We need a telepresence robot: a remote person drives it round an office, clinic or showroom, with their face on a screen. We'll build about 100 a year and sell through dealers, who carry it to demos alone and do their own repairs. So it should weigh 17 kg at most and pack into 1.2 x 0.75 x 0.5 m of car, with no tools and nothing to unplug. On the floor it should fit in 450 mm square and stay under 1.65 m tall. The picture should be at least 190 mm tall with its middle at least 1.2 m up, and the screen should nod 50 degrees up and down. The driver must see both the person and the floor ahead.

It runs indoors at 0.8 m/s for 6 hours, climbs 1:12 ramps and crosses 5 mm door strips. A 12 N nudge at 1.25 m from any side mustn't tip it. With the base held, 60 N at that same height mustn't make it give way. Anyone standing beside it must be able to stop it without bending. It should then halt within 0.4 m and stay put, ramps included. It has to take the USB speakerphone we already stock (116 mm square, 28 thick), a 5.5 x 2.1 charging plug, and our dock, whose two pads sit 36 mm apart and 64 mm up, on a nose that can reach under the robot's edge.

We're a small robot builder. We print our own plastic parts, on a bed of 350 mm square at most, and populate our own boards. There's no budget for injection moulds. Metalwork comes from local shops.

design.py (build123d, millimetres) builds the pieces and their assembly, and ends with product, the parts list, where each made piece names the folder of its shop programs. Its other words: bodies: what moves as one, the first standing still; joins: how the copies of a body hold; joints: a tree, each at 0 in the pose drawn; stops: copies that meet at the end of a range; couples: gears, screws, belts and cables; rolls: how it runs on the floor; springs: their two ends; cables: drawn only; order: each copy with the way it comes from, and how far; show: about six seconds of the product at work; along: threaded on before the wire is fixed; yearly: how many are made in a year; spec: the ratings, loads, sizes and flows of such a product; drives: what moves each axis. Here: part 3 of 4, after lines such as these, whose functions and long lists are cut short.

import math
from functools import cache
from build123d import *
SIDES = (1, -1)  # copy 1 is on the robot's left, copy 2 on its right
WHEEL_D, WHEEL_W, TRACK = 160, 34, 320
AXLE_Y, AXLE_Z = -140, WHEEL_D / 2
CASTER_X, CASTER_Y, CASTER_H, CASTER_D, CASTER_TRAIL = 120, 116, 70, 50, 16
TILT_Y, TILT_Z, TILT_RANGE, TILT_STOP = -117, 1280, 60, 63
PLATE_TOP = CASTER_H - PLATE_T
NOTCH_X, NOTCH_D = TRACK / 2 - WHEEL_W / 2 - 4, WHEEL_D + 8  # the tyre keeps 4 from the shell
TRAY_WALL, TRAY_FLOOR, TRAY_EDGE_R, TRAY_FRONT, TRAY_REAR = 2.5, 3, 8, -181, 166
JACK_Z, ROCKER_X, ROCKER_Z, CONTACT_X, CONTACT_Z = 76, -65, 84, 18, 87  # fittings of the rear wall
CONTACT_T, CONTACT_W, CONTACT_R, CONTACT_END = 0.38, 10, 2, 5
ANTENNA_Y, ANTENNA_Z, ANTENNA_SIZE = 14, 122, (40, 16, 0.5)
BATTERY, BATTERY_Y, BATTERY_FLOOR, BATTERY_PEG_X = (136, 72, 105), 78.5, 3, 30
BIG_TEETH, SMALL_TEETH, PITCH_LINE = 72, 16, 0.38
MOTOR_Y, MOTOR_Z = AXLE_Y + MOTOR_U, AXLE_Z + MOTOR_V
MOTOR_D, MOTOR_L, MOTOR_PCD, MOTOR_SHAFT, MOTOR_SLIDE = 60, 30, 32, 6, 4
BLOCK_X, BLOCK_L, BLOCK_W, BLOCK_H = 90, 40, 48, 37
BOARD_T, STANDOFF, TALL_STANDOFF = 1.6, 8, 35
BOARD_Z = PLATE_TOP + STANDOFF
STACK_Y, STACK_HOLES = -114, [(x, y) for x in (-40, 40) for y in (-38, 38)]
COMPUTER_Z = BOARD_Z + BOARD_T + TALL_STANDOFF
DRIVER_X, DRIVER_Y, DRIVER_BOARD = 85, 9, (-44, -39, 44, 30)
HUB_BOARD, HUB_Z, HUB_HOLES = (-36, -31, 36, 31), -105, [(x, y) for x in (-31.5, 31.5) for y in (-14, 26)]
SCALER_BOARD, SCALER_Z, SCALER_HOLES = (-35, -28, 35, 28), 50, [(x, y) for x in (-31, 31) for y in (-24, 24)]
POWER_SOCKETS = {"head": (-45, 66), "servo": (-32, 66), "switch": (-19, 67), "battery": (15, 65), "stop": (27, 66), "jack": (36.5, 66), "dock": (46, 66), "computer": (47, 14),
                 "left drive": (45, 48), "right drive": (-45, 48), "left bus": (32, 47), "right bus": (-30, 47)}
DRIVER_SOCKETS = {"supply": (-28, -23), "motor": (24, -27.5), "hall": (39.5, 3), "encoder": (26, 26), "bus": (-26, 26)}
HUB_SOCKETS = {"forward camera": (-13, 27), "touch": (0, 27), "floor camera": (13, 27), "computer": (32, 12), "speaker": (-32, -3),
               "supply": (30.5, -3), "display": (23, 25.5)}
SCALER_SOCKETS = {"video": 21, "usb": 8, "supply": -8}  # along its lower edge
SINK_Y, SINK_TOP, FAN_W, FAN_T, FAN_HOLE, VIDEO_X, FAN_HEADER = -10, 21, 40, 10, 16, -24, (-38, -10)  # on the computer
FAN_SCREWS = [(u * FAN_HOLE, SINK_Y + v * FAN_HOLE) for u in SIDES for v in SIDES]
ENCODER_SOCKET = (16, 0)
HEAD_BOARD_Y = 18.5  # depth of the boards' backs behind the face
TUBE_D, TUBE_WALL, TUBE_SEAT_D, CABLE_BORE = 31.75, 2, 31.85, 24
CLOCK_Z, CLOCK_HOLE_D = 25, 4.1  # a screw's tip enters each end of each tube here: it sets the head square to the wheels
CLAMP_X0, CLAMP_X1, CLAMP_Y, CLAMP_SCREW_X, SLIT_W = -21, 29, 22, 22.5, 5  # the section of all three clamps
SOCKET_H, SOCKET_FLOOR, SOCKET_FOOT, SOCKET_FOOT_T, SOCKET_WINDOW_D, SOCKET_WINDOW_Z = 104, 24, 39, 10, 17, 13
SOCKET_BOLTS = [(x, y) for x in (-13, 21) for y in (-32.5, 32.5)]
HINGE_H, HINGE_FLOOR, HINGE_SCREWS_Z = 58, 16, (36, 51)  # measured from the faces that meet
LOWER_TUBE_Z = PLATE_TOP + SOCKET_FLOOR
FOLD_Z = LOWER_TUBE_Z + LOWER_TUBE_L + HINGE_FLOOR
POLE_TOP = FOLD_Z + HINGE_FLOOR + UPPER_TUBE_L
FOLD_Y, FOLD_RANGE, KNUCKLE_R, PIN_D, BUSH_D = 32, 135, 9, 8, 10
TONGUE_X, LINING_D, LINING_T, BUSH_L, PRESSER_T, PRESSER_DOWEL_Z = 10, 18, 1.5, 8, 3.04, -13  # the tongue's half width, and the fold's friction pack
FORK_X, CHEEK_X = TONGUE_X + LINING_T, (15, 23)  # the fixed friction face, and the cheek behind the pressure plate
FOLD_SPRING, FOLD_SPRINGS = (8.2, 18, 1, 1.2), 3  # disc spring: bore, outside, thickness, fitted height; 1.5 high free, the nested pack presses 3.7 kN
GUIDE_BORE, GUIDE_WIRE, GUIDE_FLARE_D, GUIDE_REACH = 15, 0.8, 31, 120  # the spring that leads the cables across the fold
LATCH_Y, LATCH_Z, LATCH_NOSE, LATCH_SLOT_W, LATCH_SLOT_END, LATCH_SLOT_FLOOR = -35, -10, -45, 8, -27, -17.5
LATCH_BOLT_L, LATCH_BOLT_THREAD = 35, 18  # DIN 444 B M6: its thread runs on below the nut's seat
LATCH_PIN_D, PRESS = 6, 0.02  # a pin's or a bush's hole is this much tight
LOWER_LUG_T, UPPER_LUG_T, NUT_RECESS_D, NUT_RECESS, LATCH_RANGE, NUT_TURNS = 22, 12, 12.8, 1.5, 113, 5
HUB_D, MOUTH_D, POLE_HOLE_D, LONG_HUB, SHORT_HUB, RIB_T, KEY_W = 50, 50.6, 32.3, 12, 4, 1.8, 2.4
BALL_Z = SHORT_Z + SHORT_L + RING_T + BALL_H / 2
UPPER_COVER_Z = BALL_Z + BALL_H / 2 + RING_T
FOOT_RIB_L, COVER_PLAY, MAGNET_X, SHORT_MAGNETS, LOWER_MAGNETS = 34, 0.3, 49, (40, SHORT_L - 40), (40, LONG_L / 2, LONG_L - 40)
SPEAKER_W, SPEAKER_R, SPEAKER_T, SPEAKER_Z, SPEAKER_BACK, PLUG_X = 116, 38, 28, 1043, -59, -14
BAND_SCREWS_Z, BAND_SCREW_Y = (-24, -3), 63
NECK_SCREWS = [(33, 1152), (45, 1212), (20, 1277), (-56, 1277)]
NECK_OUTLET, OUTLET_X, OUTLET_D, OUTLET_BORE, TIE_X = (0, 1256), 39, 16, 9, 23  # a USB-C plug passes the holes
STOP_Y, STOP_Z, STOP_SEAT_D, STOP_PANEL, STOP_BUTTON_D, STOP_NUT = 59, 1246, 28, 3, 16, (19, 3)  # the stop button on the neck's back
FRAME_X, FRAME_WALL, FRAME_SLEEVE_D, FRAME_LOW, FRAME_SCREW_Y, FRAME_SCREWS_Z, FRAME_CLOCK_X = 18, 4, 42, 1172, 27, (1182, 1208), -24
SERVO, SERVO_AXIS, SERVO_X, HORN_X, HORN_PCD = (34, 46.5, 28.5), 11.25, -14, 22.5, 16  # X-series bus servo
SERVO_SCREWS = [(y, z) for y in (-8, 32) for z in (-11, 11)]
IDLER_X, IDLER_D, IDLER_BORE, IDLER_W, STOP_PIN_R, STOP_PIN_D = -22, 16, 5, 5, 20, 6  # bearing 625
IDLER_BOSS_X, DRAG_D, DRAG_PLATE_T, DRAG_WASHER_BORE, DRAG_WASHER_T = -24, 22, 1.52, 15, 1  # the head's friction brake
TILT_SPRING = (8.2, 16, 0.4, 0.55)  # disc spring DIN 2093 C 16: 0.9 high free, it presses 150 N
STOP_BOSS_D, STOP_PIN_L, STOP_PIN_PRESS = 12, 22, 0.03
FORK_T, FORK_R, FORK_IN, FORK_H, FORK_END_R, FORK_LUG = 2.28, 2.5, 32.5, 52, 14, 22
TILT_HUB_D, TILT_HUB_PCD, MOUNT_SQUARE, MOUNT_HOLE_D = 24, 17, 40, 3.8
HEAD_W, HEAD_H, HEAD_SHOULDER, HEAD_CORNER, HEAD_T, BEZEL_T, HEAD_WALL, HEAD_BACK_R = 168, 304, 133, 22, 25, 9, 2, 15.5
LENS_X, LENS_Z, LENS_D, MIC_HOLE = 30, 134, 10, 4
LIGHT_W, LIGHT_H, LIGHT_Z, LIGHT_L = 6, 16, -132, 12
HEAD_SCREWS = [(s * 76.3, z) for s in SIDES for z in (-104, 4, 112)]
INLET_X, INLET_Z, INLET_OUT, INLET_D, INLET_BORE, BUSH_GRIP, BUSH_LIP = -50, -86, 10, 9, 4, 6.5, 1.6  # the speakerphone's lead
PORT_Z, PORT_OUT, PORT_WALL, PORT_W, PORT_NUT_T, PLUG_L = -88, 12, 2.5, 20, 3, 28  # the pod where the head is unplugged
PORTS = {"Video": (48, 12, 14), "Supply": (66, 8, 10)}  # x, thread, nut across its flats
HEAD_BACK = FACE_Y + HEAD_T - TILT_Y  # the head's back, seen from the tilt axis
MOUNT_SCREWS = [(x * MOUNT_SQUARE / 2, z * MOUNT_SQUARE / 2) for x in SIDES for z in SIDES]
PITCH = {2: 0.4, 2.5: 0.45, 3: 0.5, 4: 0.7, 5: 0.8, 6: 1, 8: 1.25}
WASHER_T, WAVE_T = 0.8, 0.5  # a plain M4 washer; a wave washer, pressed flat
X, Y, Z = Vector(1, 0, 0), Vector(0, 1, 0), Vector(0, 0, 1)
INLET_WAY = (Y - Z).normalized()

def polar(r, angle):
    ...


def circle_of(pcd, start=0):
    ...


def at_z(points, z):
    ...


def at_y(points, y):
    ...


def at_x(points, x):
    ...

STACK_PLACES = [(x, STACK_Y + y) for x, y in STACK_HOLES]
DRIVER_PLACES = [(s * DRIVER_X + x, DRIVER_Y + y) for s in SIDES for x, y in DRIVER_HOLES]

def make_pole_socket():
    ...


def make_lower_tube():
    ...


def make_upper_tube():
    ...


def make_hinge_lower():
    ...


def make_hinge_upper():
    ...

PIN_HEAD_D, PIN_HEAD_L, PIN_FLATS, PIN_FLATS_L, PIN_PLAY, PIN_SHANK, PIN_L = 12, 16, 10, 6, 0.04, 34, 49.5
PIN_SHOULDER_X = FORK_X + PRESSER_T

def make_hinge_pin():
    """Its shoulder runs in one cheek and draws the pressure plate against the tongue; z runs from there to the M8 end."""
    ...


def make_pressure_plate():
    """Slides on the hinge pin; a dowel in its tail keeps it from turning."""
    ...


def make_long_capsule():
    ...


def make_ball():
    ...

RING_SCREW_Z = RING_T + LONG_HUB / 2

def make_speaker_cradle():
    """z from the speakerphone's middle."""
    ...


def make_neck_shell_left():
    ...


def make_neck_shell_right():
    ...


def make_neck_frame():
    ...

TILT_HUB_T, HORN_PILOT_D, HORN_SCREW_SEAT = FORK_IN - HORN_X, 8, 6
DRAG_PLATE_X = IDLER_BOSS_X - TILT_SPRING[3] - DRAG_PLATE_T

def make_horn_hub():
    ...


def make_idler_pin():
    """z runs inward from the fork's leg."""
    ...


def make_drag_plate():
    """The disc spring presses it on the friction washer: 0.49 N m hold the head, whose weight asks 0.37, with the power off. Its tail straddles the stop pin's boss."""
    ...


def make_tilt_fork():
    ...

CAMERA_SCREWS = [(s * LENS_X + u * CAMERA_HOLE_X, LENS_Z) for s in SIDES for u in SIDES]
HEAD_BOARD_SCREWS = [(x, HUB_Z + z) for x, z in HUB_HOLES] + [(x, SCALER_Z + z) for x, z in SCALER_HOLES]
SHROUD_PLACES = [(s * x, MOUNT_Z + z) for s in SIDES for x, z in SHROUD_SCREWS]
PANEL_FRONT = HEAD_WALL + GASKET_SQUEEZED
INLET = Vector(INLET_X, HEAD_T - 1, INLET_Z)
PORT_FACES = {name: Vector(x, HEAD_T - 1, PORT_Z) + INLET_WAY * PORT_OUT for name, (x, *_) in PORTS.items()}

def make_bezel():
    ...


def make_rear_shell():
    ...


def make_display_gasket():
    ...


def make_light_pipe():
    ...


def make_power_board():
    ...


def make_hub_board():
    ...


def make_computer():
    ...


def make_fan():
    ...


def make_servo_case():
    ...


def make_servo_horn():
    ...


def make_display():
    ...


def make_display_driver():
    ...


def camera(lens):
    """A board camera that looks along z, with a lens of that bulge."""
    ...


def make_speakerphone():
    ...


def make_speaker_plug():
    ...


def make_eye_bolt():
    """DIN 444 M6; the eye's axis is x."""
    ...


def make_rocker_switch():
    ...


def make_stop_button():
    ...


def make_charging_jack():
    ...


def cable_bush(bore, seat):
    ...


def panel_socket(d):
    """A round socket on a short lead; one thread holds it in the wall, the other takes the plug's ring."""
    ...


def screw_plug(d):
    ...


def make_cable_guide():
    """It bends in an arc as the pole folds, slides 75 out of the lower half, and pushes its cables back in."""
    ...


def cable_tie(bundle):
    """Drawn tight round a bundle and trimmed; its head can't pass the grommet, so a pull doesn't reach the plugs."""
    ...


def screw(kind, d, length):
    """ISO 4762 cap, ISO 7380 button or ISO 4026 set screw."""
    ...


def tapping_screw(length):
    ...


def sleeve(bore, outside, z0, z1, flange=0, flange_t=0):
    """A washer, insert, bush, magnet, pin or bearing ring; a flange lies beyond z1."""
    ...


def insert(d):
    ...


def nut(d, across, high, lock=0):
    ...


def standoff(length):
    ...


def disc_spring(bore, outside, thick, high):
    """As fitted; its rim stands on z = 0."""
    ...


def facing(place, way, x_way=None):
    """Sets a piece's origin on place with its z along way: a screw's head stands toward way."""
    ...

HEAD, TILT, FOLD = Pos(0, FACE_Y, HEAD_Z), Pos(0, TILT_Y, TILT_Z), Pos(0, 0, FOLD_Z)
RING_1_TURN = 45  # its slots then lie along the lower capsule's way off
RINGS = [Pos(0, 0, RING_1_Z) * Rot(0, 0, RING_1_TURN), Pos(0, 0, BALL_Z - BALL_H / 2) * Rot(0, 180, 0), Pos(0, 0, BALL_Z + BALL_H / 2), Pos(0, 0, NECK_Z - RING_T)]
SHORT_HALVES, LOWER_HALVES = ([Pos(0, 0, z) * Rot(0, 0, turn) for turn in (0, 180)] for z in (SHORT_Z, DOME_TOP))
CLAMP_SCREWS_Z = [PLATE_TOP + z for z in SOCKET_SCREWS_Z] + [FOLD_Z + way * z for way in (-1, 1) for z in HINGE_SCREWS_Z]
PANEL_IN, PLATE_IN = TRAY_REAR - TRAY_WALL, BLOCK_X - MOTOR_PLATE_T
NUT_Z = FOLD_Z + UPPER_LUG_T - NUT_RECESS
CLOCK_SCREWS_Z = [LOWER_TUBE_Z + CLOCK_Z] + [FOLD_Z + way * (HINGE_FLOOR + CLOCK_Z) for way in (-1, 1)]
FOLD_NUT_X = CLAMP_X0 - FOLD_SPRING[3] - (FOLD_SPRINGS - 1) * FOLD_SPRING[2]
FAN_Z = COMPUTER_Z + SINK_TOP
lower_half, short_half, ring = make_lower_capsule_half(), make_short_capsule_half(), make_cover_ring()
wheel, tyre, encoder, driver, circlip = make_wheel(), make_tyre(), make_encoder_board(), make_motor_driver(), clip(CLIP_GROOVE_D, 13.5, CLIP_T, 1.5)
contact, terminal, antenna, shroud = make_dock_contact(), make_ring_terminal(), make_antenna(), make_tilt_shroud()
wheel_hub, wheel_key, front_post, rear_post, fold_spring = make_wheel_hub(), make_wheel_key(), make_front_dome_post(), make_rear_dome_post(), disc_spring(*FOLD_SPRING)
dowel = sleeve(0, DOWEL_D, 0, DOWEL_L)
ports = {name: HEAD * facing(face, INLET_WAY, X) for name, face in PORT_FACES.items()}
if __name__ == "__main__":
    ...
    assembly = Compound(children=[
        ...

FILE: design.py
        *[Pos(x, y, PLATE_TOP) * standoff(STANDOFF) for x, y in STACK_PLACES + DRIVER_PLACES],  # Standoff
        Pos(0, STACK_Y, BOARD_Z) * make_power_board(),  # Power board-1
        *[Pos(s * DRIVER_X, DRIVER_Y, BOARD_Z) * driver for s in SIDES],  # Motor driver
        *[Pos(x, y, BOARD_Z + BOARD_T) * standoff(TALL_STANDOFF) for x, y in STACK_PLACES],  # Tall standoff
        Pos(0, STACK_Y, COMPUTER_Z) * make_computer(),  # Computer-1
        Pos(0, STACK_Y + SINK_Y, FAN_Z) * make_fan(),  # Fan-1
        *[Pos(x, STACK_Y + y, FAN_Z + FAN_T) * screw("cap", 3, 18) for x, y in FAN_SCREWS],  # Fan screw
        *[Pos(*place) * screw("button", 3, 6) for place in at_z(DRIVER_PLACES, BOARD_Z + BOARD_T) + at_z(STACK_PLACES, COMPUTER_Z + BOARD_T)],  # Board screw
        facing((ROCKER_X, TRAY_REAR, ROCKER_Z), Y, X) * make_rocker_switch(),  # Power switch-1
        facing((0, TRAY_REAR, JACK_Z), Y) * make_charging_jack(),  # Charging jack-1
        facing((0, PANEL_IN, JACK_Z), -Y, X) * nut(8, 13, 4),  # Jack nut-1
        *[facing((s * CONTACT_X, TRAY_REAR, CONTACT_Z), Y, -Z) * contact for s in SIDES],  # Dock contact
        *[facing((s * CONTACT_X, TRAY_REAR + CONTACT_T, CONTACT_Z), Y) * screw("button", 3, 8) for s in SIDES],  # Contact screw
        *[facing((s * CONTACT_X, PANEL_IN, CONTACT_Z), -Y, Z) * terminal for s in SIDES],  # Ring terminal
        *[facing((s * CONTACT_X, PANEL_IN - 0.8, CONTACT_Z), -Y) * sleeve(3.2, 7, 0, WAVE_T) for s in SIDES],  # Contact wave washer
        *[facing((s * CONTACT_X, PANEL_IN - 0.8 - WAVE_T, CONTACT_Z), -Y, X) * nut(3, 5.5, 2.4) for s in SIDES],  # Contact nut
        *[facing((s * (NOTCH_X - TRAY_WALL), ANTENNA_Y, ANTENNA_Z), X * -s, Y) * antenna for s in SIDES],  # Antenna

        Pos(0, 0, PLATE_TOP) * make_pole_socket(),  # Pole socket-1
        *[Pos(x, y, PLATE_TOP + SOCKET_FOOT_T) * screw("cap", 6, 18) for x, y in SOCKET_BOLTS],  # Socket screw
        facing((CLAMP_X0, 0, PLATE_TOP + SOCKET_WINDOW_Z), -X) * sleeve(14, SOCKET_WINDOW_D + 0.6, -10, 0, 21, 2),  # Socket bush-1
        facing((CLAMP_X0 - 2.2, 0, PLATE_TOP + SOCKET_WINDOW_Z), -X, Z) * cable_tie(13.8),  # Harness tie-1
        Pos(0, 0, LOWER_TUBE_Z) * make_lower_tube(),  # Lower tube-1
        FOLD * make_hinge_lower(),  # Hinge lower half-1
        FOLD * make_hinge_upper(),  # Hinge upper half-1
        *[facing((CLAMP_SCREW_X, CLAMP_Y, z), Y) * screw("cap", 5, 35) for z in CLAMP_SCREWS_Z],  # Clamp screw
        *[facing((CLAMP_X0, 0, z), -X) * screw("button", 4, 8) for z in CLOCK_SCREWS_Z],  # Clocking screw
        *[facing((s * TONGUE_X, FOLD_Y, FOLD_Z), X * s) * sleeve(PIN_D + PRESS, BUSH_D + 2 * PRESS, -BUSH_L, 0) for s in SIDES],  # Hinge bush
        *[facing((s * TONGUE_X, FOLD_Y, FOLD_Z), X * s) * sleeve(FOLD_SPRING[0], LINING_D, 0, LINING_T) for s in SIDES],  # Fold lining
        facing((FORK_X, FOLD_Y, FOLD_Z), X, Y) * make_pressure_plate(),  # Pressure plate-1
        facing((FORK_X + 0.3, FOLD_Y, FOLD_Z + PRESSER_DOWEL_Z), X) * dowel,  # Plate dowel-1
        facing((PIN_SHOULDER_X, FOLD_Y, FOLD_Z), -X, Z) * make_hinge_pin(),  # Hinge pin-1
        *[facing((CLAMP_X0 - k * FOLD_SPRING[2], FOLD_Y, FOLD_Z), -X) * fold_spring for k in range(FOLD_SPRINGS)],  # Fold spring
        facing((FOLD_NUT_X, FOLD_Y, FOLD_Z), -X, Z) * nut(8, 13, 6.8, 2.4),  # Hinge nut-1
        FOLD * make_cable_guide(),  # Cable guide-1
        facing((-12, LATCH_Y, FOLD_Z + LATCH_Z), X) * sleeve(0, LATCH_PIN_D, 0, 24),  # Latch pin-1
        Pos(0, LATCH_Y, FOLD_Z + LATCH_Z) * make_eye_bolt(),  # Latch bolt-1
        Pos(0, LATCH_Y, NUT_Z) * sleeve(6, 12, 0, 10, 24, 5),  # Latch nut-1
        Pos(0, 0, FOLD_Z + HINGE_FLOOR) * make_upper_tube(),  # Upper tube-1

        Pos(0, 0, UPPER_COVER_Z) * make_long_capsule(),  # Long capsule-1
        *[place * short_half for place in SHORT_HALVES],  # Short capsule half
        *[place * lower_half for place in LOWER_HALVES],  # Lower capsule half
        *[place * facing((s * MAGNET_X, 0, z), Y) * sleeve(0, 6, 0, 3) for place in SHORT_HALVES for s in SIDES for z in SHORT_MAGNETS],  # Cover magnet
        *[place * facing((s * MAGNET_X, 0, z), Y) * sleeve(0, 6, 0, 3) for place in LOWER_HALVES for s in SIDES for z in LOWER_MAGNETS],  # Cover magnet
        Pos(0, 0, BALL_Z) * make_ball(),  # Ball-1
        *[place * ring for place in RINGS],  # Cover ring
        *[place * facing((0, HUB_D / 2 - 0.5, RING_SCREW_Z), Y) * insert(4) for place in RINGS],  # Ring insert
        *[place * facing((0, TUBE_D / 2 + 8, RING_SCREW_Z), Y) * screw("set", 4, 8) for place in RINGS],  # Ring set screw
        Pos(0, 0, SPEAKER_Z) * make_speaker_cradle(),  # Speaker cradle-1
        *[facing((9, BAND_SCREW_Y, SPEAKER_Z + z), X) * insert(3) for z in BAND_SCREWS_Z],  # Cradle insert
        *[facing((-9, BAND_SCREW_Y, SPEAKER_Z + z), -X) * screw("cap", 3, 18) for z in BAND_SCREWS_Z],  # Cradle screw
        facing((0, SPEAKER_BACK, SPEAKER_Z), -Y, X) * make_speakerphone(),  # Speakerphone-1
        Pos(PLUG_X, SPEAKER_BACK - 6, SPEAKER_Z + SPEAKER_W / 2) * make_speaker_plug(),  # Speaker plug-1

        Pos(0, 0, 0) * make_neck_frame(),  # Neck frame-1
        *[facing((-10, FRAME_SCREW_Y, z), -X) * insert(4) for z in FRAME_SCREWS_Z],  # Frame insert
        *[facing((10, FRAME_SCREW_Y, z), X) * sleeve(4.3, 9, 0, WASHER_T) for z in FRAME_SCREWS_Z],  # Frame washer
        *[facing((10 + WASHER_T, FRAME_SCREW_Y, z), X) * screw("cap", 4, 20) for z in FRAME_SCREWS_Z],  # Frame screw
        facing((FRAME_CLOCK_X, 0, POLE_TOP - CLOCK_Z), -X) * insert(4),  # Frame insert-3
        facing((FRAME_CLOCK_X, 0, POLE_TOP - CLOCK_Z), -X) * screw("button", 4, 10),  # Frame clocking screw-1
        facing((0, STOP_Y, STOP_Z), Y, X) * make_stop_button(),  # Stop button-1
        facing((0, STOP_Y - STOP_PANEL, STOP_Z), -Y, X) * nut(STOP_BUTTON_D, *STOP_NUT),  # Stop button nut-1
        TILT * make_servo_case(),  # Tilt servo-1
        TILT * make_servo_horn(),  # Tilt servo horn-1
        *[TILT * facing(place, -X) * screw("cap", 2.5, 8) for place in at_x(SERVO_SCREWS, IDLER_X + 3.5)],  # Servo screw
        TILT * facing((HORN_X, 0, 0), X, Y) * make_horn_hub(),  # Horn hub-1
        *[TILT * facing(place, X) * screw("cap", 2, 8) for place in at_x(circle_of(HORN_PCD), HORN_X + HORN_SCREW_SEAT)],  # Horn screw
        TILT * facing((IDLER_X, 0, 0), X) * sleeve(9.1, IDLER_D, 0, IDLER_W),  # Idler bearing outer ring-1
        TILT * facing((IDLER_X, 0, 0), X) * sleeve(IDLER_BORE, 8.5, 0, IDLER_W),  # Idler bearing inner ring-1
        TILT * facing((-FORK_IN, 0, 0), X, Y) * make_idler_pin(),  # Idler pin-1
        TILT * facing((IDLER_X + IDLER_W, 0, 0), X) * sleeve(3.2, 7, 0, WAVE_T),  # Idler washer-1
        TILT * facing((IDLER_X + IDLER_W + WAVE_T, 0, 0), X) * screw("button", 3, 6),  # Idler screw-1
        TILT * facing((IDLER_BOSS_X, 0, 0), -X) * disc_spring(*TILT_SPRING),  # Tilt spring-1
        TILT * facing((DRAG_PLATE_X, 0, 0), X, Y) * make_drag_plate(),  # Drag plate-1
        TILT * facing((DRAG_PLATE_X, 0, 0), -X) * sleeve(DRAG_WASHER_BORE, DRAG_D, 0, DRAG_WASHER_T),  # Friction washer-1
        TILT * facing((SERVO_X - 0.2, STOP_PIN_R, 0), -X) * sleeve(0, STOP_PIN_D, 0, STOP_PIN_L),  # Tilt stop pin-1
        Pos(0, 0, 0) * make_neck_shell_left(),  # Neck shell left-1
        Pos(0, 0, 0) * make_neck_shell_right(),  # Neck shell right-1
        *[facing(place, X) * insert(3) for place in at_x(NECK_SCREWS, 1.5)],  # Neck insert
        *[facing(place, X) * screw("button", 3, 8) for place in at_x(NECK_SCREWS, 5)],  # Neck screw
        facing((OUTLET_X, *NECK_OUTLET), X) * cable_bush(OUTLET_BORE, OUTLET_D),  # Neck bush-1
        facing((TIE_X, *NECK_OUTLET), X, Z) * cable_tie(8.2),  # Cable tie-1
        HEAD * facing(INLET + INLET_WAY * INLET_OUT, INLET_WAY) * cable_bush(INLET_BORE, INLET_D),  # Head bush-1
        HEAD * facing(INLET - INLET_WAY * 8.5, INLET_WAY, -X) * cable_tie(3.5),  # Head tie-1
        ports["Video"] * panel_socket(PORTS["Video"][1]),  # Video socket-1
        ports["Supply"] * panel_socket(PORTS["Supply"][1]),  # Supply socket-1
        ports["Video"] * Pos(0, 0, -PORT_WALL - PORT_NUT_T) * nut(*PORTS["Video"][1:], PORT_NUT_T),  # Video socket nut-1
        ports["Supply"] * Pos(0, 0, -PORT_WALL - PORT_NUT_T) * nut(*PORTS["Supply"][1:], PORT_NUT_T),  # Supply socket nut-1
        ports["Video"] * screw_plug(PORTS["Video"][1]),  # Video plug-1
        ports["Supply"] * screw_plug(PORTS["Supply"][1]),  # Supply plug-1

        TILT * make_tilt_fork(),  # Tilt fork-1
        *[TILT * facing(place, X) * screw("button", 3, 8) for place in at_x(circle_of(TILT_HUB_PCD, 45), FORK_IN + FORK_T)],  # Fork screw
        *[TILT * facing(place, -X) * screw("button", 3, 6) for place in at_x(circle_of(TILT_HUB_PCD, 45), -FORK_IN - FORK_T)],  # Idler flange screw
        *[TILT * facing(place, Y) * insert(3) for place in at_y(MOUNT_SCREWS, HEAD_BACK)],  # Mount insert
        *[TILT * facing(place, Y) * screw("button", 3, 8) for place in at_y(MOUNT_SCREWS, HEAD_BACK + FORK_T)],  # Mount screw
        *[TILT * Rot(0, turn, 0) * shroud for turn in (0, 180)],  # Tilt shroud
        *[HEAD * facing(place, Y) * insert(2.5) for place in at_y(HEAD_SCREWS, BEZEL_T) + at_y(SHROUD_PLACES, HEAD_T)],  # Head insert
        *[HEAD * facing(place, Y) * screw("cap", 2.5, 8) for place in at_y(HEAD_SCREWS, BEZEL_T + 4) + at_y(SHROUD_PLACES, HEAD_T + 3.5)],  # Head screw
        HEAD * make_rear_shell(),  # Rear shell-1
        HEAD * make_bezel(),  # Bezel-1
        HEAD * facing((0, PANEL_FRONT, 0), -Y, X) * make_display_gasket(),  # Display gasket-1
        HEAD * make_display(),  # Display-1
        HEAD * facing((-LENS_X, BEZEL_T, LENS_Z), -Y, X) * camera(0.3),  # Forward camera-1
        HEAD * facing((LENS_X, BEZEL_T, LENS_Z), -Y, X) * camera(1.5),  # Floor camera-1
        *[HEAD * facing(place, Y) * tapping_screw(6.5) for place in at_y(CAMERA_SCREWS, BEZEL_T + 1.2)],  # Camera screw
        HEAD * facing((0, HEAD_WALL, LENS_Z), Y) * sleeve(0, 6, 0, 2.7),  # Microphone-1

        HEAD * facing((0, LIGHT_L, LIGHT_Z), -Y, X) * make_light_pipe(),  # Light pipe-1
        HEAD * facing((0, HEAD_BOARD_Y, HUB_Z), -Y, X) * make_hub_board(),  # Hub board-1
        HEAD * facing((0, HEAD_BOARD_Y, SCALER_Z), -Y, X) * make_display_driver(),  # Display driver-1
        *[HEAD * facing(place, -Y) * tapping_screw(6.5) for place in at_y(HEAD_BOARD_SCREWS, HEAD_BOARD_Y - BOARD_T)],  # Head board screw
    ])


# ================================================================ The product
def copies(name, *numbers):
    return [f"{name}-{n}" for n in numbers]


def run(name, first, count):
    return copies(name, *range(first, first + count))


def put(names, way=(0, 0, 1), travel=30, **more):
    return {"put": names if isinstance(names, list) else [names], "from": tuple(way), "travel": travel, **more}


def tied(name):
    return {"put": [name], "in_place": "tied"}


def group(name, *steps):
    return {"group": name, "steps": list(steps)}


def thread(d, start, end, male=False, pitch=None):
    return {"male": male, "d": d, "pitch": pitch or PITCH[d], "from": tuple(start), "to": tuple(end)}


def made(name, material, finish, **more):
    return {name: {"folder": name.lower().replace(" ", "_"), "material": material, "finish": finish, **more}}


def bought(name, what, finish=None, material=None, grams=None, **more):
    known = {"finish": finish, "material": material, "grams": grams}
    return {name: {"bought": what, **{key: value for key, value in known.items() if value}, **more}}


WHITE, BLACK, BLUE, LIGHT_BLUE, GREY = "#e6e9eb plastic", "#141516 plastic", "#0b1f86 plastic", "#0a93c4 plastic", "#b4b6ba plastic"
ALUMINIUM, STEEL = "aluminium 6061-T6", "mild steel S235"
MOTOR = "brushless outrunner motor 12 V 30 W, 60 x 30, 0.25 N m, with Hall sensors"
CASTER = "swivel caster 50 mm, polyurethane wheel, M8 stem, 70 high"
SERVO_NAME = "serial bus servo 12 V, 3 N m, 212:1 metal spur gears, absolute magnetic encoder"
standoff_threads = lambda length: [thread(3, (0, 0, 0), (0, 0, -6), True), thread(3, (0, 0, length), (0, 0, length - 6))]

PIECES = [
    *[made(name, "ABS", WHITE) for name in ("Dome", "Front dome post", "Rear dome post")],
    *[made(name, "PA12", WHITE) for name in ("Neck shell left", "Neck shell right")],
    *[made(name, "PA12", BLACK) for name in ("Belt guard left", "Belt guard right", "Neck frame", "Tilt shroud", "Bezel", "Rear shell")],
    *[made(name, "PETG", BLACK) for name in ("Front tray", "Rear tray", "Battery tray", "Wheel")],
    *[made(name, "PETG", BLUE) for name in ("Long capsule", "Short capsule half", "Lower capsule half")],
    made("Speaker cradle", "PETG", "#10307e plastic"), made("Ball", "PETG", LIGHT_BLUE), made("Cover ring", "PETG", GREY),
    *[made(name, STEEL, "zinc steel") for name in ("Floor plate", "Beam riser", "Caster beam")],
    *[made(name, ALUMINIUM, "aluminium") for name in ("Bearing block", "Bearing sleeve", "Motor plate", "Pole socket", "Lower tube", "Upper tube", "Hinge lower half", "Hinge upper half", "Horn hub", "Wheel hub")],
    *[made(name, "aluminium 5052-H32", "aluminium") for name in ("Battery strap", "Tilt fork")],
    made("Hinge pin", "alloy steel 42CrMo4", "blackened steel", threads=[thread(PIN_D, (0, 0, PIN_L), (0, 0, PIN_SHANK), True)]),
    *[made(name, "stainless steel 304", "stainless steel") for name in ("Pressure plate", "Drag plate")],
    *[made(name, "stainless steel 303", "stainless steel") for name in ("Axle", "Idler pin")],
    made("Tyre", "rubber NR", "black rubber"), made("Dock contact", "phosphor bronze", "nickel", flexible=True),
    made("Battery pad", "foam", "black foam"), made("Display gasket", "foam", "black foam"),
    made("Light pipe", "acrylic", "#dcebff plastic"),
    *[made(name, "FR4", "green plastic") for name in ("Power board", "Motor driver", "Encoder board", "Hub board")],

    bought("Motor stator", MOTOR, "copper", "steel", 170, threads=[thread(3, (*p, 0), (*p, 5)) for p in circle_of(MOTOR_PCD)]),
    bought("Motor rotor", MOTOR, "blackened steel", "steel", 130),
    bought("Axle pulley", "timing pulley HTD 3M, 72 teeth, for 9 mm belt, bore 10", "aluminium", "aluminium", 108, threads=[thread(4, (11, 0, -5), (5, 0, -5))]),
    bought("Motor pulley", "timing pulley HTD 3M, 16 teeth, for 9 mm belt, bore 6, flanged", "aluminium", "aluminium", 8, threads=[thread(3, (9, 0, -4), (3, 0, -4))]),
    bought("Belt", "toothed belt HTD 300-3M-9, 3 mm pitch", "black rubber", "rubber", 7),
    bought("Encoder magnet", "diametric magnet 6 x 2.5 for a magnetic encoder", "nickel", "steel", 0.5),
    bought("Axle circlip", "circlip DIN 471 10 x 1", "blackened steel", "spring steel", 0.4, flexible=True),
    bought("Wheel washer", "fender washer 5.3 x 20 x 1.5", "blackened steel", "steel", 3.4), bought("Wheel key", "parallel key DIN 6885 A 3 x 3 x 12", "steel", "steel", 0.8),
    bought("Caster stem", CASTER, "zinc steel", "steel", 40, threads=[thread(8, (0, 0, CASTER_H), (0, 0, CASTER_H + 21), True)]),
    bought("Caster fork", CASTER, "blackened steel", "steel", 70), bought("Caster wheel", CASTER, "#2a2a2c plastic", "TPU", 38),
    bought("Battery", "LiFePO4 battery pack 12.8 V 18 Ah, 230 Wh, with protection board and thermistor", "#2458a8 plastic", "plastic", 1875),
    bought("Computer", "single-board computer 5 V 12 W with Wi-Fi, USB-C video and heat sink, 90 x 86", "#1d4a35 plastic", "FR4", 140,
           threads=[thread(3, (x, y, SINK_TOP), (x, y, SINK_TOP - 10)) for x, y in FAN_SCREWS]),
    bought("Fan", "fan 5 V 0.6 W, 40 x 40 x 10, 10 m3/h", "black plastic", "PBT", 14),
    bought("Antenna", "self-adhesive film antenna 2.4 and 5 GHz, 40 x 16", "black plastic", "PET", 1),
    bought("Standoff", "hex standoff M3 x 8, male-female", "brass", "brass", 1.6, threads=standoff_threads(STANDOFF)),
    bought("Tall standoff", "hex standoff M3 x 35, male-female", "brass", "brass", 7.5, threads=standoff_threads(TALL_STANDOFF)),
    bought("Power switch", "SWITCH rocker"), bought("Charging jack", "JACK 5.5x2.1"), bought("Jack nut", "ISO4035 M8x1"),
    bought("Stop button", "latching mushroom stop button 16 mm, normally closed, 24 V 3 A", "red plastic", "PA6", 14, threads=[thread(16, (0, 0, 0), (0, 0, -10), True, 1)]),
    bought("Stop button nut", "panel nut M16 x 1", "black plastic", "PA6", 1, threads=[thread(16, (0, 0, 0), (0, 0, 3), pitch=1)]),
    bought("Ring terminal", "crimp ring terminal M3, 1 mm2", "tin", "copper", 0.6),
    bought("Hinge bush", "sintered bronze bush 8 x 10 x 8", "bronze", "bronze", 1.6),
    bought("Fold lining", "moulded friction washer 8.2 x 18 x 1.5", "#4a3f35 plastic", "bakelite", 0.6), bought("Friction washer", "moulded friction washer 15 x 22 x 1", "#4a3f35 plastic", "bakelite", 0.4),
    bought("Fold spring", "disc spring 18 x 8.2 x 1, free height 1.5", "blackened steel", "spring steel", 1.6),
    bought("Tilt spring", "disc spring DIN 2093 C 16 x 8.2 x 0.4, free height 0.9", "blackened steel", "spring steel", 0.5),
    bought("Cable guide", "close-wound spring cable guard, bore 15, wire 0.8, 136 long, with a flared end", "stainless steel", "spring steel", 34, flexible=True),
    bought("Latch nut", "high knurled nut DIN 466 M6", "zinc steel", "steel", 23, threads=[thread(6, (0, 0, 0), (0, 0, 15))]),
    bought("Latch bolt", f"eye bolt DIN 444 B M6 x {LATCH_BOLT_L}", "zinc steel", "steel", 13, threads=[thread(6, (0, 0, LATCH_BOLT_L - LATCH_BOLT_THREAD), (0, 0, LATCH_BOLT_L), True)]),
    bought("Speakerphone", "USB speakerphone 5 V 2.5 W with microphones, 116 x 116 x 28", "#101010 plastic", "ABS", 300),
    bought("Speaker plug", "USB plug, moulded on its lead", "grey plastic", "PVC", 3),
    bought("Tilt servo", SERVO_NAME, "black plastic", "aluminium", 76, threads=[thread(2.5, (SERVO_X, y, z), (SERVO_X + 5, y, z)) for y, z in SERVO_SCREWS]),
    bought("Tilt servo horn", SERVO_NAME, "aluminium", "aluminium", 6, threads=[thread(2, (HORN_X, y, z), (HORN_X - 2.4, y, z)) for y, z in circle_of(HORN_PCD)]),
    bought("Neck bush", "slit rubber cable grommet 9 x 16", "black rubber", "rubber", 1.5), bought("Head bush", "slit rubber cable grommet 4 x 9", "black rubber", "rubber", 0.6),
    bought("Socket bush", "slit rubber cable sleeve 14 x 17", "black rubber", "rubber", 1.5), bought("Head tie", "nylon cable tie 2.5 x 60", "black plastic", "PA6", 0.1),
    *[piece for name, kind in (("Video", "USB-C"), ("Supply", "3-pin 4 A")) for d in [PORTS[name][1]] for piece in (
        bought(f"{name} socket", f"M{d} panel socket, {kind}, on its lead", "nickel", "brass", d / 2, threads=[thread(d, (0, 0, 0), (0, 0, -10), True, 1), thread(d, (0, 0, 2), (0, 0, 8), True, 1)]),
        bought(f"{name} socket nut", f"panel nut M{d} x 1", "nickel", "brass", 1, threads=[thread(d, (0, 0, 0), (0, 0, PORT_NUT_T), pitch=1)]),
        bought(f"{name} plug", f"M{d} screw-lock plug, {kind}, moulded on its lead", "black plastic", "PVC", d / 2, threads=[thread(d, (0, 0, 3), (0, 0, 8), pitch=1)]))],
    bought("Cable tie", "nylon cable tie 2.5 x 100", "black plastic", "PA6", 0.2), bought("Harness tie", "nylon cable tie 2.5 x 140", "black plastic", "PA6", 0.3),
    bought("Display", "10.1-inch full-HD touch display 5 V 4 W with cover glass", "#a6d9ea plastic", "glass", 290),
    bought("Display driver", "display driver board 5 V 1 W, USB-C input with a USB port passed through, 70 x 56", "#1d4a35 plastic", "FR4", 25),
    bought("Forward camera", "USB board camera 5 V 1 W, 2K, 30 x 16", "#2b3038 plastic", "FR4", 4),
    bought("Floor camera", "USB board camera 5 V 1 W with 180 degree fisheye lens, 30 x 16", "#4a525c plastic", "FR4", 5),
    bought("Microphone", "electret microphone capsule 6 x 2.7", "#3a3f46 plastic", "aluminium", 0.3),
    *[bought(name, size) for size, names in {
        "BEARING 6000": ("Axle bearing outer ring", "Axle bearing inner ring"), "BEARING 625": ("Idler bearing outer ring", "Idler bearing inner ring"),
        "ISO7380 M3x6": ("Board screw", "Idler screw", "Idler flange screw"), "ISO7380 M3x8": ("Motor screw", "Contact screw", "Neck screw", "Fork screw", "Mount screw"),
        "ISO7380 M4x8": ("Clocking screw",), "ISO7380 M4x10": ("Tray screw", "Motor plate screw", "Strap screw", "Frame clocking screw"), "ISO7380 M4x20": ("Dome screw",), "ISO7380 M5x12": ("Wheel screw",),
        "ISO4762 M2x8": ("Horn screw",), "ISO4762 M2.5x8": ("Servo screw", "Head screw"), "ISO4762 M3x18": ("Cradle screw", "Fan screw"), "ISO4762 M3x30": ("Guard screw",),
        "ISO4762 M4x20": ("Frame screw",), "ISO4762 M5x25": ("Beam screw",), "ISO4762 M5x35": ("Clamp screw",), "ISO4762 M5x45": ("Block screw",),
        "ISO4762 M6x18": ("Socket screw",), "ISO4026 M3x6": ("Motor pulley set screw",), "ISO4026 M4x6": ("Axle pulley set screw",), "ISO4026 M4x8": ("Ring set screw",),
        "TAPPING 2.2x6.5": ("Encoder screw", "Camera screw", "Head board screw"),
        "INSERT M2.5x4": ("Head insert",), "INSERT M3x5": ("Cradle insert", "Neck insert", "Mount insert"), "INSERT M4x6": ("Dome insert", "Ring insert", "Frame insert"),
        "DIN137 M3": ("Contact wave washer",), "DIN137 M4": ("Tray wave washer", "Dome wave washer"), "ISO7089 M3": ("Idler washer",), "ISO7089 M4": ("Frame washer",),
        "ISO7040 M8": ("Caster nut", "Hinge nut"), "ISO4032 M3": ("Contact nut",), "ISO2338 4x10": ("Foot dowel", "Face dowel", "Plate dowel"),
        "ISO2338 6x24": ("Latch pin",), "ISO2338 6x22": ("Tilt stop pin",), "MAGNET 6x3": ("Cover magnet",)}.items() for name in names],
]

HANDS = {1: "left", 2: "right"}
BODIES = {
    "base": ["Floor plate-1"],
    **{f"{hand} wheel": [f"{name}-{n}" for name in ("Wheel", "Tyre", "Axle", "Axle pulley", "Axle pulley set screw", "Axle circlip", "Encoder magnet", "Bearing sleeve",
                                                        "Wheel key", "Wheel hub", "Wheel washer", "Wheel screw")]
       + run("Axle bearing inner ring", 2 * n - 1, 2) for n, hand in HANDS.items()},
    **{f"{hand} rotor": [f"{name}-{n}" for name in ("Motor rotor", "Motor pulley", "Motor pulley set screw")] for n, hand in HANDS.items()},
    **{f"{hand} caster fork": [f"Caster fork-{n}"] for n, hand in HANDS.items()},
    **{f"{hand} caster wheel": [f"Caster wheel-{n}"] for n, hand in HANDS.items()},
    "rear fold cover": ["Short capsule half-1", *run("Cover magnet", 1, 4)],
    "front fold cover": ["Short capsule half-2", *run("Cover magnet", 5, 4)],
    "latch bolt": ["Latch bolt-1"],
    "latch nut": ["Latch nut-1"],
    "upper pole": ["Hinge upper half-1", "Upper tube-1", "Ball-1", "Long capsule-1", "Speaker cradle-1", "Speakerphone-1", "Speaker plug-1", "Neck frame-1", "Tilt servo-1",
                   "Idler bearing outer ring-1", "Tilt spring-1", "Drag plate-1", "Tilt stop pin-1", "Neck shell left-1", "Neck shell right-1", "Neck bush-1", "Cable tie-1", *copies("Clamp screw", 5, 6),
                   "Clocking screw-3", "Frame insert-3", "Frame clocking screw-1", "Stop button-1", "Stop button nut-1", "Cable guide-1",
                   *[copy for name in ("Cover ring", "Ring insert", "Ring set screw") for copy in run(name, 2, 3)],
                   *[copy for name in ("Hinge bush", "Fold lining", "Cradle insert", "Cradle screw", "Frame insert", "Frame washer", "Frame screw") for copy in run(name, 1, 2)],
                   *[copy for name in ("Servo screw", "Neck insert", "Neck screw") for copy in run(name, 1, 4)]],
    "head": [*[f"{name}-1" for name in ("Tilt fork", "Tilt servo horn", "Horn hub", "Idler pin", "Idler bearing inner ring", "Rear shell", "Bezel", "Display gasket", "Display",
                                        "Forward camera", "Floor camera", "Microphone", "Light pipe", "Hub board", "Display driver", "Friction washer", "Idler washer", "Idler screw", "Head bush", "Head tie")],
             *[f"{name} {part}-1" for name in PORTS for part in ("socket", "socket nut", "plug")],
             *[copy for name, count in {"Horn screw": 4, "Fork screw": 4, "Idler flange screw": 4, "Mount insert": 4, "Mount screw": 4, "Tilt shroud": 2, "Head insert": 10, "Head screw": 10,
                                        "Camera screw": 4, "Head board screw": 8}.items() for copy in run(name, 1, count)]],
}

POSTS = run("Front dome post", 1, 2) + run("Rear dome post", 1, 2)
JOINS = [
    *[[f"{a}-{n}", f"{b}-{n}", how] for n in HANDS for a, b, how in (("Tyre", "Wheel", "glue"), ("Wheel", "Wheel hub", "glue"), ("Encoder magnet", "Axle", "glue"), ("Axle circlip", "Axle", "snap"))],
    *[[f"Axle bearing inner ring-{k}", f"Axle-{(k + 1) // 2}", "press"] for k in range(1, 5)],
    *[[f"{a}-{k}", f"Bearing block-{(k + 1) // 2}", "press"] for k in range(1, 5) for a in ("Foot dowel", "Face dowel")],
    *[[f"Ring insert-{k}", f"Cover ring-{k}", "press"] for k in range(1, 5)],
    *[[f"Dome insert-{k + 1}", post, "press"] for k, post in enumerate(POSTS)],
    *[[f"Cover magnet-{k}", f"Short capsule half-{(k + 3) // 4}", "glue"] for k in range(1, 9)],
    *[[f"Cover magnet-{k}", f"Lower capsule half-{(k - 3) // 6}", "glue"] for k in range(9, 21)],
    *[[f"Cover magnet-{9 + k}", f"Cover magnet-{15 + (k + 3) % 6}", "magnet"] for k in range(6)],
    *[[copy, host, how] for held, host, how in (
        (POSTS, "Dome-1", "glue"), (run("Antenna", 1, 2), "Rear tray-1", "glue"), (["Power switch-1"], "Rear tray-1", "snap"),
        (["Battery pad-1"], "Battery strap-1", "glue"), (["Lower tube-1"], "Pole socket-1", "clamp"), (["Lower tube-1"], "Hinge lower half-1", "clamp"),
        (["Upper tube-1"], "Hinge upper half-1", "clamp"), (["Upper tube-1"], "Neck frame-1", "clamp"), (run("Hinge bush", 1, 2), "Hinge upper half-1", "press"),
        (["Latch pin-1", "Plate dowel-1"], "Hinge lower half-1", "press"), (run("Fold lining", 1, 2), "Hinge upper half-1", "glue"), (["Long capsule-1"], "Speaker cradle-1", "clamp"),
        (run("Cradle insert", 1, 2), "Speaker cradle-1", "press"), (["Speakerphone-1"], "Speaker cradle-1", "snap"), (["Speaker plug-1"], "Speakerphone-1", "press"),
        (run("Frame insert", 1, 3) + ["Idler bearing outer ring-1", "Tilt stop pin-1"], "Neck frame-1", "press"), (["Friction washer-1"], "Idler pin-1", "glue"),
        (run("Neck insert", 1, 4), "Neck shell right-1", "press"), (["Neck bush-1"], "Neck shell left-1", "snap"),
        (["Head bush-1"], "Rear shell-1", "snap"), (["Socket bush-1"], "Pole socket-1", "press"),
        (run("Mount insert", 1, 4) + run("Head insert", 7, 4), "Rear shell-1", "press"), (run("Head insert", 1, 6), "Bezel-1", "press"),
        (["Display gasket-1", "Microphone-1", "Light pipe-1"], "Bezel-1", "glue")) for copy in held],
]


def drive_steps(n, s):
    """One wheel drive, built and tensioned on the bench; it lifts out whole by its four block screws."""
    out, inner = X * s, X * -s
    bearing = lambda k: [f"Axle bearing outer ring-{k}", f"Axle bearing inner ring-{k}"]
    # The bearings are pressed on the axle by their inner rings, and then slide into the block
    spindle = group(f"{HANDS[n]} spindle", put(f"Axle-{n}"), put(bearing(2 * n - 1), inner, 70), put(f"Bearing sleeve-{n}", inner, 60), put(bearing(2 * n), inner, 40),
                    put(f"Axle circlip-{n}", inner, 35), put(f"Encoder magnet-{n}", inner, 10))
    return group(f"{HANDS[n]} drive", put(f"Bearing block-{n}"), put(run("Foot dowel", 2 * n - 1, 2), -Z, 10), put(run("Face dowel", 2 * n - 1, 2), inner, 12),
                 spindle, put(f"@{HANDS[n]} spindle", inner, 90), put(f"Motor plate-{n}", inner, 35),
                 put(run("Motor plate screw", 4 * n - 3, 4), inner, 15), put(f"Axle pulley-{n}", inner, 30), put(f"Axle pulley set screw-{n}", Z, 12),
                 put([f"Motor stator-{n}", f"Motor rotor-{n}"], out, 30), put(run("Motor screw", 4 * n - 3, 4), inner, 15), put(f"Motor pulley-{n}", inner, 25),
                 put(f"Motor pulley set screw-{n}", Z, 12), {"put": [f"Belt-{n}"], "in_place": "wound"}, put(f"Belt guard {HANDS[n]}-1", inner, 35),
                 put(run("Guard screw", 2 * n - 1, 2), inner, 35), put(f"Encoder board-{n}", inner, 10), put(run("Encoder screw", 2 * n - 1, 2), inner, 12))


def ring_steps(n, travel, turn=0):
    out = (*polar(1, 90 + turn), 0)
    return [group(f"ring {n}", put(f"Cover ring-{n}"), put(f"Ring insert-{n}", out, 12)), put(f"@ring {n}", Z, travel), put(f"Ring set screw-{n}", out, 15)]


ORDER = [
    put("Floor plate-1"), put("Pole socket-1"), put(run("Socket screw", 1, 4), Z, 100),
    *[step for n, s in zip(HANDS, SIDES) for step in (drive_steps(n, s), put(f"@{HANDS[n]} drive", Z, 70), put(run("Block screw", 4 * n - 3, 4), Z, 55))],
    put("Beam riser-1"), put("Caster beam-1"), put(run("Beam screw", 1, 4)), put(run("Standoff", 1, 12), Z, 12),
    put(["Power board-1", *run("Motor driver", 1, 2)], Z, 100), put(run("Board screw", 1, 8), Z, 12), put(run("Tall standoff", 1, 4), Z, 12),
    put("Computer-1"), put(run("Board screw", 9, 4), Z, 12), put("Fan-1"), put(run("Fan screw", 1, 4), Z, 22),
    put("Lower tube-1", Z, 90), put("Clocking screw-1", -X, 12), put(run("Clamp screw", 1, 2), Y, 40),
    group("tray", put("Rear tray-1"), put(["Power switch-1", "Charging jack-1", *run("Dock contact", 1, 2)], Y), put("Jack nut-1", -Y, 22),
          put(run("Contact screw", 1, 2), Y, 12), put(run("Ring terminal", 1, 2), -Y, 10), put(run("Contact wave washer", 1, 2), -Y, 10),
          put(run("Contact nut", 1, 2), -Y, 10), put("Antenna-1", -X, 10), put("Antenna-2", X, 10)),
    put("@tray", -Z, 100), put("Front tray-1", -Z, 100), put(run("Tray wave washer", 1, 8), -Z, 10), put(run("Tray screw", 1, 8), -Z, 15),
    *[put([f"Caster {part}-{n}" for part in ("stem", "fork", "wheel")], -Z, 60) for n in HANDS], put(run("Caster nut", 1, 2), Z, 20),
    put("Battery tray-1", Z, 50), put("Battery-1", Z, 50), group("strap", put("Battery strap-1"), put("Battery pad-1", -Z, 115)), put("@strap", Z, 120), put(run("Strap screw", 1, 2), Z, 15),
    *[step for n, s in zip(HANDS, SIDES) for step in (group(f"wheel {n}", put(f"Wheel-{n}"), put(f"Wheel hub-{n}", X * -s, 35), put(f"Tyre-{n}", X * s, 40)),
                                                     put(f"Wheel key-{n}", Z, 8), put(f"@wheel {n}", X * s, 40), put(f"Wheel washer-{n}", X * s, 12), put(f"Wheel screw-{n}", X * s, 20))],
    group("dome", put("Dome-1"), put(POSTS, -Z, 110), put(run("Dome insert", 1, 4), -Z, 12)), put("@dome", Z, 535),
    *ring_steps(1, 100, RING_1_TURN),
    group("hinge", put("Hinge lower half-1"), put("Latch bolt-1", Z, 25), put("Latch pin-1", X, 40), put("Pressure plate-1", Y, 30), put("Plate dowel-1", X, 25),
          group("hinge top", put("Hinge upper half-1"), put("Hinge bush-1", X, 30), put("Hinge bush-2", -X, 30), put("Fold lining-1", X, 25), put("Fold lining-2", -X, 25)),
          put("@hinge top", Z, 45), put("Hinge pin-1", X, 70), *[put(spring, -X, 20) for spring in run("Fold spring", 1, FOLD_SPRINGS)], put("Hinge nut-1", -X, 20), put("Latch nut-1", Z, 50)),
    put("@hinge", Z, 50), put("Cable guide-1", Z, 185), put("Upper tube-1", Z, 50), put(run("Clocking screw", 2, 2), -X, 12), put(run("Clamp screw", 3, 4), Y, 40),
    *ring_steps(2, 550), put("Ball-1", Z, 530), *ring_steps(3, 430), put("Long capsule-1", Z, 420),
    group("cradle", put("Speaker cradle-1"), put(run("Cradle insert", 1, 2), X, 10)), put("@cradle", Z, 280), put(run("Cradle screw", 1, 2), -X, 22), *ring_steps(4, 125),
    group("neck", put("Neck frame-1"), put(run("Frame insert", 1, 3), -X, 12), put(["Idler bearing outer ring-1", "Idler bearing inner ring-1"], X, 15),
          put("Tilt spring-1", -X, 10), put("Drag plate-1", -X, 12), group("idler", put("Idler pin-1"), put("Friction washer-1", X, 15)), put("@idler", -X, 18),
          put("Idler washer-1", X, 10), put("Idler screw-1", X, 12),
          put(["Tilt servo-1", "Tilt servo horn-1"], X, 40), put(run("Servo screw", 1, 4), -X, 20), put("Horn hub-1", X, 10), put(run("Horn screw", 1, 4), X, 15),
          put("Tilt stop pin-1", -X, 22), {"put": ["Stop button nut-1"], "path": [[0, -4, 0], [35, 0, 0]]}, put("Stop button-1", Y, 35)),
    put("@neck", Z, 70), put("Frame clocking screw-1", -X, 15), put(run("Frame washer", 1, 2), X, 15), put(run("Frame screw", 1, 2), X, 25),
    # The four leads are drawn down the pole here, base plugs first, the head's two by way of the left shell's outlet; the dome is slid up the pole meanwhile
    put("Socket bush-1", -X, 15), tied("Harness tie-1"), put(run("Dome wave washer", 1, 4), -Z, 10), put(run("Dome screw", 1, 4), -Z, 25),
    tied("Cable tie-1"), group("right shell", put("Neck shell right-1"), put(run("Neck insert", 1, 4), X, 10)), put("@right shell", -X, 45),
    group("left shell", put("Neck shell left-1"), put("Neck bush-1", X, 12)), put("@left shell", X, 45), put(run("Neck screw", 1, 4), X, 45),
    group("head", put("Bezel-1"), put([*run("Head insert", 1, 6), "Display gasket-1", "Microphone-1", "Light pipe-1", "Forward camera-1", "Floor camera-1"], Y, 20),
          put(run("Camera screw", 1, 4), Y, 12), put("Display-1", Y, 15),
          group("back", put("Rear shell-1"), put(run("Mount insert", 1, 4) + run("Head insert", 7, 4), Y, 12), put("Head bush-1", INLET_WAY, 14),
                put([f"{name} socket nut-1" for name in PORTS], -INLET_WAY, 30), put([f"{name} socket-1" for name in PORTS], INLET_WAY, 15),
                put(["Hub board-1", "Display driver-1"], -Y, 20), put(run("Head board screw", 1, 8), -Y, 15), tied("Head tie-1")),
          put("@back", Y, 20), put(run("Head screw", 1, 6), Y, 25), put("Tilt fork-1", Y, 10), put(run("Mount screw", 1, 4), Y, 12)),
    put("@head", -Y, 70), put(run("Fork screw", 1, 4), X, 12), put(run("Idler flange screw", 1, 4), -X, 12),
    put("Tilt shroud-1", X, 45), put("Tilt shroud-2", -X, 45), put(run("Head screw", 7, 4), Y, 12),
    put([f"{name} plug-1" for name in PORTS], INLET_WAY, 12), put("Speakerphone-1", Z, 66), put("Speaker plug-1", Z, 10),
    *[step for n, way in ((1, Y), (2, -Y)) for step in (group(f"fold cover {n}", put(f"Short capsule half-{n}"), put(run("Cover magnet", 4 * n - 3, 4), -way, 8)), put(f"@fold cover {n}", way, 70))],
    *[step for n, way in ((1, Y), (2, -Y)) for step in (group(f"lower cover {n}", put(f"Lower capsule half-{n}"), put(run("Cover magnet", 6 * n + 3, 6), -way, 8)), put(f"@lower cover {n}", way, 70))],
]

RATIO = BIG_TEETH / SMALL_TEETH
WHEEL_SPEED = round(math.degrees(810 / (WHEEL_D / 2)))  # 0.81 m/s
JOINTS = [
    *[joint for n, s in zip(HANDS, SIDES) for hand in [HANDS[n]] for joint in (
        {"name": f"{hand} wheel", "type": "hinge", "on": "base", "moves": f"{hand} wheel", "at": [s * TRACK / 2, AXLE_Y, AXLE_Z], "axis": [1, 0, 0]},
        {"name": f"{hand} motor", "type": "hinge", "on": "base", "moves": f"{hand} rotor", "at": [s * BLOCK_X, MOTOR_Y, MOTOR_Z], "axis": [1, 0, 0]},
        {"name": f"{hand} caster swivel", "type": "hinge", "on": "base", "moves": f"{hand} caster fork", "at": [s * CASTER_X, CASTER_Y, 60], "axis": [0, 0, 1]},
        {"name": f"{hand} caster wheel", "type": "hinge", "on": f"{hand} caster fork", "moves": f"{hand} caster wheel", "at": [s * CASTER_X, CASTER_Y + CASTER_TRAIL, CASTER_D / 2], "axis": [1, 0, 0]})],
    *[{"name": f"{end} fold cover", "type": "slide", "on": "base", "moves": f"{end} fold cover", "at": [0, 0, FOLD_Z], "axis": [0, way, 0], "range": [0, away], "loose": True}
      for end, way, away in (("rear", 1, 950), ("front", -1, 80))],
    {"name": "latch", "type": "hinge", "on": "base", "moves": "latch bolt", "at": [0, LATCH_Y, FOLD_Z + LATCH_Z], "axis": [1, 0, 0], "range": [0, LATCH_RANGE],
     "after": {"latch nut": 360 * NUT_TURNS}, "holds_by": ["Latch nut-1", "Hinge upper half-1"]},
    {"name": "latch nut", "type": "screw", "on": "latch bolt", "moves": "latch nut", "at": [0, LATCH_Y, NUT_Z], "axis": [0, 0, 1], "pitch": 1, "range": [0, 360 * 20], "comes_out": True},
    # The latch locks the fold upright; at any other angle its two linings hold 17.8 N m, where the weight asks 13.3 at most
    {"name": "fold", "type": "hinge", "on": "base", "moves": "upper pole", "at": [0, FOLD_Y, FOLD_Z], "axis": [-1, 0, 0], "range": [0, FOLD_RANGE],
     "after": {"latch nut": 360 * NUT_TURNS, "latch": LATCH_RANGE}, "holds_by": ["Fold lining-2", "Hinge lower half-1"]},
    # The controller's range; the fork's lugs meet the stop pin 3 degrees beyond each end
    {"name": "head tilt", "type": "hinge", "on": "upper pole", "moves": "head", "at": [0, TILT_Y, TILT_Z], "axis": [1, 0, 0], "range": [-TILT_RANGE, TILT_RANGE]},
]

# ---------------------------------------------------------------- Cables
BEND, PLUG_TOP, COIL_R = 3.1, BOARD_Z + BOARD_T + 10, 9  # bend radius in diameters; the height of a plug's back; the slack's helix


def stretch(body, d, *corners):
    """A cable's points on one body: straight runs from corner to corner, joined by bends."""
    corners = [Vector(corner) for corner in corners]
    ways = [(b - a).normalized() for a, b in zip(corners, corners[1:])]
    points = [(corners[0], ways[0])]
    for corner, come, go in zip(corners[1:], ways, ways[1:]):
        back = BEND * d * math.tan(math.radians(come.get_angle(go)) / 2)
        points += [(corner - come * back, come), (corner + go * back, go)]
    return [[body, list(place), list(way)] for place, way in [*points, (corners[-1], ways[-1])]]


def coil(body, start, z0, z1, turns):
    """Slack for the fold lies in the lower tube as a long helix."""
    rise = (z1 - z0) / turns / math.tau
    return [[body, [*polar(COIL_R, start + 90 * k), z0 + rise * k * math.pi / 2], list(Vector(*polar(COIL_R, start + 90 * k + 90), rise).normalized())] for k in range(round(4 * turns) + 1)]


def cable(d, *stretches, finish="black rubber"):
    return {"d": d, "finish": finish, "through": [point for points in stretches for point in points]}


def lead(body, d, *corners, finish="black rubber"):
    return cable(d, stretch(body, d, *corners), finish=finish)


def down_to(place, height):
    """The two corners by which a lead comes down into a socket of the base."""
    return [(*place, height), (*place, PLUG_TOP)]


def up_from(place, height):
    return down_to(place, height)[::-1]


def power(name):
    return POWER_SOCKETS[name][0], STACK_Y + POWER_SOCKETS[name][1]


def driver_socket(s, name):
    return s * DRIVER_X + DRIVER_SOCKETS[name][0], DRIVER_Y + DRIVER_SOCKETS[name][1]


def in_head(*corners):
    return [Vector(corner) + HEAD.position for corner in corners]


def hub(name, dx=0, dz=0):
    return HUB_SOCKETS[name][0] + dx, HEAD_BOARD_Y - BOARD_T - 2.2, HUB_Z + HUB_SOCKETS[name][1] + dz


def inward(outside):
    """From a place on the head's back, along its inlet, to the corner behind the display."""
    return [outside, outside - INLET_WAY * ((outside.Y - 12) * math.sqrt(2))]


def pigtail(name):
    return inward(PORT_FACES[name] - INLET_WAY * 10)


def into_plug(d, name):
    return stretch("head", d, *in_head(*[PORT_FACES[name] + INLET_WAY * (PLUG_L + run) for run in (5, 0)]))


def through_bush(d, y):
    return stretch("upper pole", d, (OUTLET_X - 6, y, OUTLET_Z), (OUTLET_X + 3, y, OUTLET_Z))


def scaler(name, z=SCALER_Z + SCALER_BOARD[1]):
    return SCALER_SOCKETS[name], 14, z


def up_the_pole(d, place, start, *onward):
    """From the base, through the socket's window, the lower tube, the cable guide and the upper tube, into the neck."""
    (x, y), angle = place, math.degrees(math.atan2(place[1], place[0]))
    return [stretch("base", d, *start, (x, y, start[-1][2]), (x, y, LOWER_TUBE_Z + 35)), coil("base", angle + 45, LOWER_TUBE_Z + 70, FOLD_Z - GUIDE_REACH - 45, 4.75),
            stretch("base", d, (x, y, FOLD_Z - GUIDE_REACH - 10), (x, y, FOLD_Z - 60)), stretch("upper pole", d, (x, y, FOLD_Z + 60), *onward)]


WINDOW_Z, OUTLET_Z, VIDEO_Z = PLATE_TOP + SOCKET_WINDOW_Z, NECK_OUTLET[1], COMPUTER_Z + BOARD_T + 1.6
# Rails. PACK: the battery, 12.8 V, through a 15 A fuse; jack and dock charge it at 14.6 V, 3 A, through diodes and a 4 A fuse.
#   The power board reads both inlets: it reports that the robot has docked, and keeps the drives off while the jack is live.
#   VSW: 12.8 V 3 A behind a 4 A fuse and the power switch; it feeds the stop button, the 5 V converter and the head (2 A fuse, head supply lead).
#   RUN: VSW behind the stop button (stop lead); it feeds the coils of the main relay and, through the bus leads, of both brake relays.
#   VMOT: 12.8 V, 4 A and 13 A for seconds, behind the 16 A main relay. It is charged through 4.7 ohms before the relay closes, and read back to find a welded contact.
#   5 V 3 A on the power board for the computer and its fan (fan lead); 3.3 V on each board.
#   Two rails of 5 V 2 A on the hub board: one for display and driver (display lead), one for cameras, touch and speakerphone.
# Wheel motors: a bridge on each motor driver (drive lead from VMOT, motor lead, 2.5 A rated, 6 A peak); their Hall sensors and the
#   encoder boards go to the same driver (Hall lead, five cores; encoder lead, four). The drivers take commands over RS-485 (bus leads).
# Brakes: a relay on each driver, when it drops, parts the motor from its bridge and shorts the windings, with no help from supply or software.
#   Stop button, power switch, watchdog, tip sensor and a flat pack all drop it: from 0.81 m/s the robot stops in 0.26 m, and it creeps at 0.2 m/s on a 1:12 ramp.
#   When only the network is lost, the drivers slow the wheels and hold them.
# Tilt servo with its encoder: VMOT through a 2 A fuse, and RS-485, in the servo lead; with VMOT off the friction washer holds the head. Tip sensor: on the power board.
# Computer: 5 V and serial in its lead; video and USB in one USB-C cable to the head's video socket; two antenna leads.
# Head: the display driver passes USB on to the hub, whose four ports take cameras, touch and speakerphone. All sound goes through the speakerphone's
#   one USB lead and its echo canceller; the forward camera's microphone is a standby.
# Plugs: two sockets of a board take the same plug only where they have the same pins and voltage, so no lead fits where it would do harm.
# The four leads of the pole are drawn in from the neck, their small plugs first: the largest, USB-C, is 12.4 x 6.5, and the narrowest way 15 across.
CABLES = [
    lead("base", 5, (45, BATTERY_Y - BATTERY[1] / 2, 120), (45, -22, 120), *down_to(power("battery"), 120), finish="red rubber"),
    lead("base", 3, (ROCKER_X - 3.5, TRAY_REAR - 17, ROCKER_Z), (ROCKER_X - 3.5, 129, ROCKER_Z), (-80, 115, 104), (-80, -22, 104), *down_to(power("switch"), 104), finish="red rubber"),
    lead("base", 3, (0, 155, JACK_Z + 3), (0, 155, 107), (80, 130, 107), (80, -22, 107), *down_to(power("jack"), 107)),
    *[lead("base", 2, (s * CONTACT_X, PANEL_IN - 1.7, CONTACT_Z + 12), (s * CONTACT_X, PANEL_IN - 1.7, 115 + s), (84, 134, 115 + s), (84, -20, 115 + s),
           *down_to((power("dock")[0] + 1.25 * s, power("dock")[1]), 115 + s), finish=finish) for s, finish in zip(SIDES, ("black rubber", "red rubber"))],
    lead("base", 4, *up_from(power("computer"), 132)[:1], (49, power("computer")[1], 132), (38.5, STACK_Y - 20, 132), (38.5, STACK_Y - 20, COMPUTER_Z + 9)),
    lead("base", 2, *[(x, STACK_Y + SINK_Y, z) for x, z in ((-FAN_W / 2, FAN_Z + 5), (FAN_HEADER[0], FAN_Z + 5), (FAN_HEADER[0], COMPUTER_Z + 7))]),
    *[wire for s, hand in zip(SIDES, HANDS.values()) for wire in (
        lead("base", 4, *up_from(power(f"{hand} drive"), 97), (s * 52, -34, 97), *down_to(driver_socket(s, "supply"), 97), finish="red rubber"),
        lead("base", 3, *up_from(power(f"{hand} bus"), 92), (s * 46, -20, 92), *down_to(driver_socket(s, "bus"), 92), finish="grey rubber"),
        lead("base", 4, (s * 93.2, MOTOR_Y + 22, MOTOR_Z), (s * 93.2, -24, MOTOR_Z), *down_to(driver_socket(s, "motor"), MOTOR_Z), finish="blue rubber"),
        lead("base", 2.5, (s * 93, MOTOR_Y + 20, MOTOR_Z + 9), (s * 93, -21, MOTOR_Z + 9), *down_to(driver_socket(s, "hall"), MOTOR_Z + 9), finish="grey rubber"),
        lead("base", 3, (s * 61.5, AXLE_Y, AXLE_Z + ENCODER_SOCKET[0] + 3), (s * 53, AXLE_Y, 111), (s * 53, -28, 111), *down_to(driver_socket(s, "encoder"), 111), finish="grey rubber"),
        lead("base", 1.2, (s * 37, -88, COMPUTER_Z + BOARD_T), (s * 37, -88, 130), (s * 52, -25, 130), (s * 128, -14, 130), (s * 135.5, -4, ANTENNA_Z)))],
    # video cable, head supply lead, servo lead and stop lead
    cable(5, *up_the_pole(5, (3, 0), [(VIDEO_X, STACK_Y + 44, VIDEO_Z), (VIDEO_X, -40, VIDEO_Z), (-42, 0, WINDOW_Z - 2.5)], (3, 0, POLE_TOP), (3, -1.6, OUTLET_Z), (TIE_X + 1, -1.6, OUTLET_Z)),
          through_bush(5, -1.6), stretch("upper pole", 5, (66, -12, 1210), (65, -15, 1200)), stretch("upper pole", 5, (54, -58, 1156), (53, -68, 1156)), into_plug(5, "Video")),
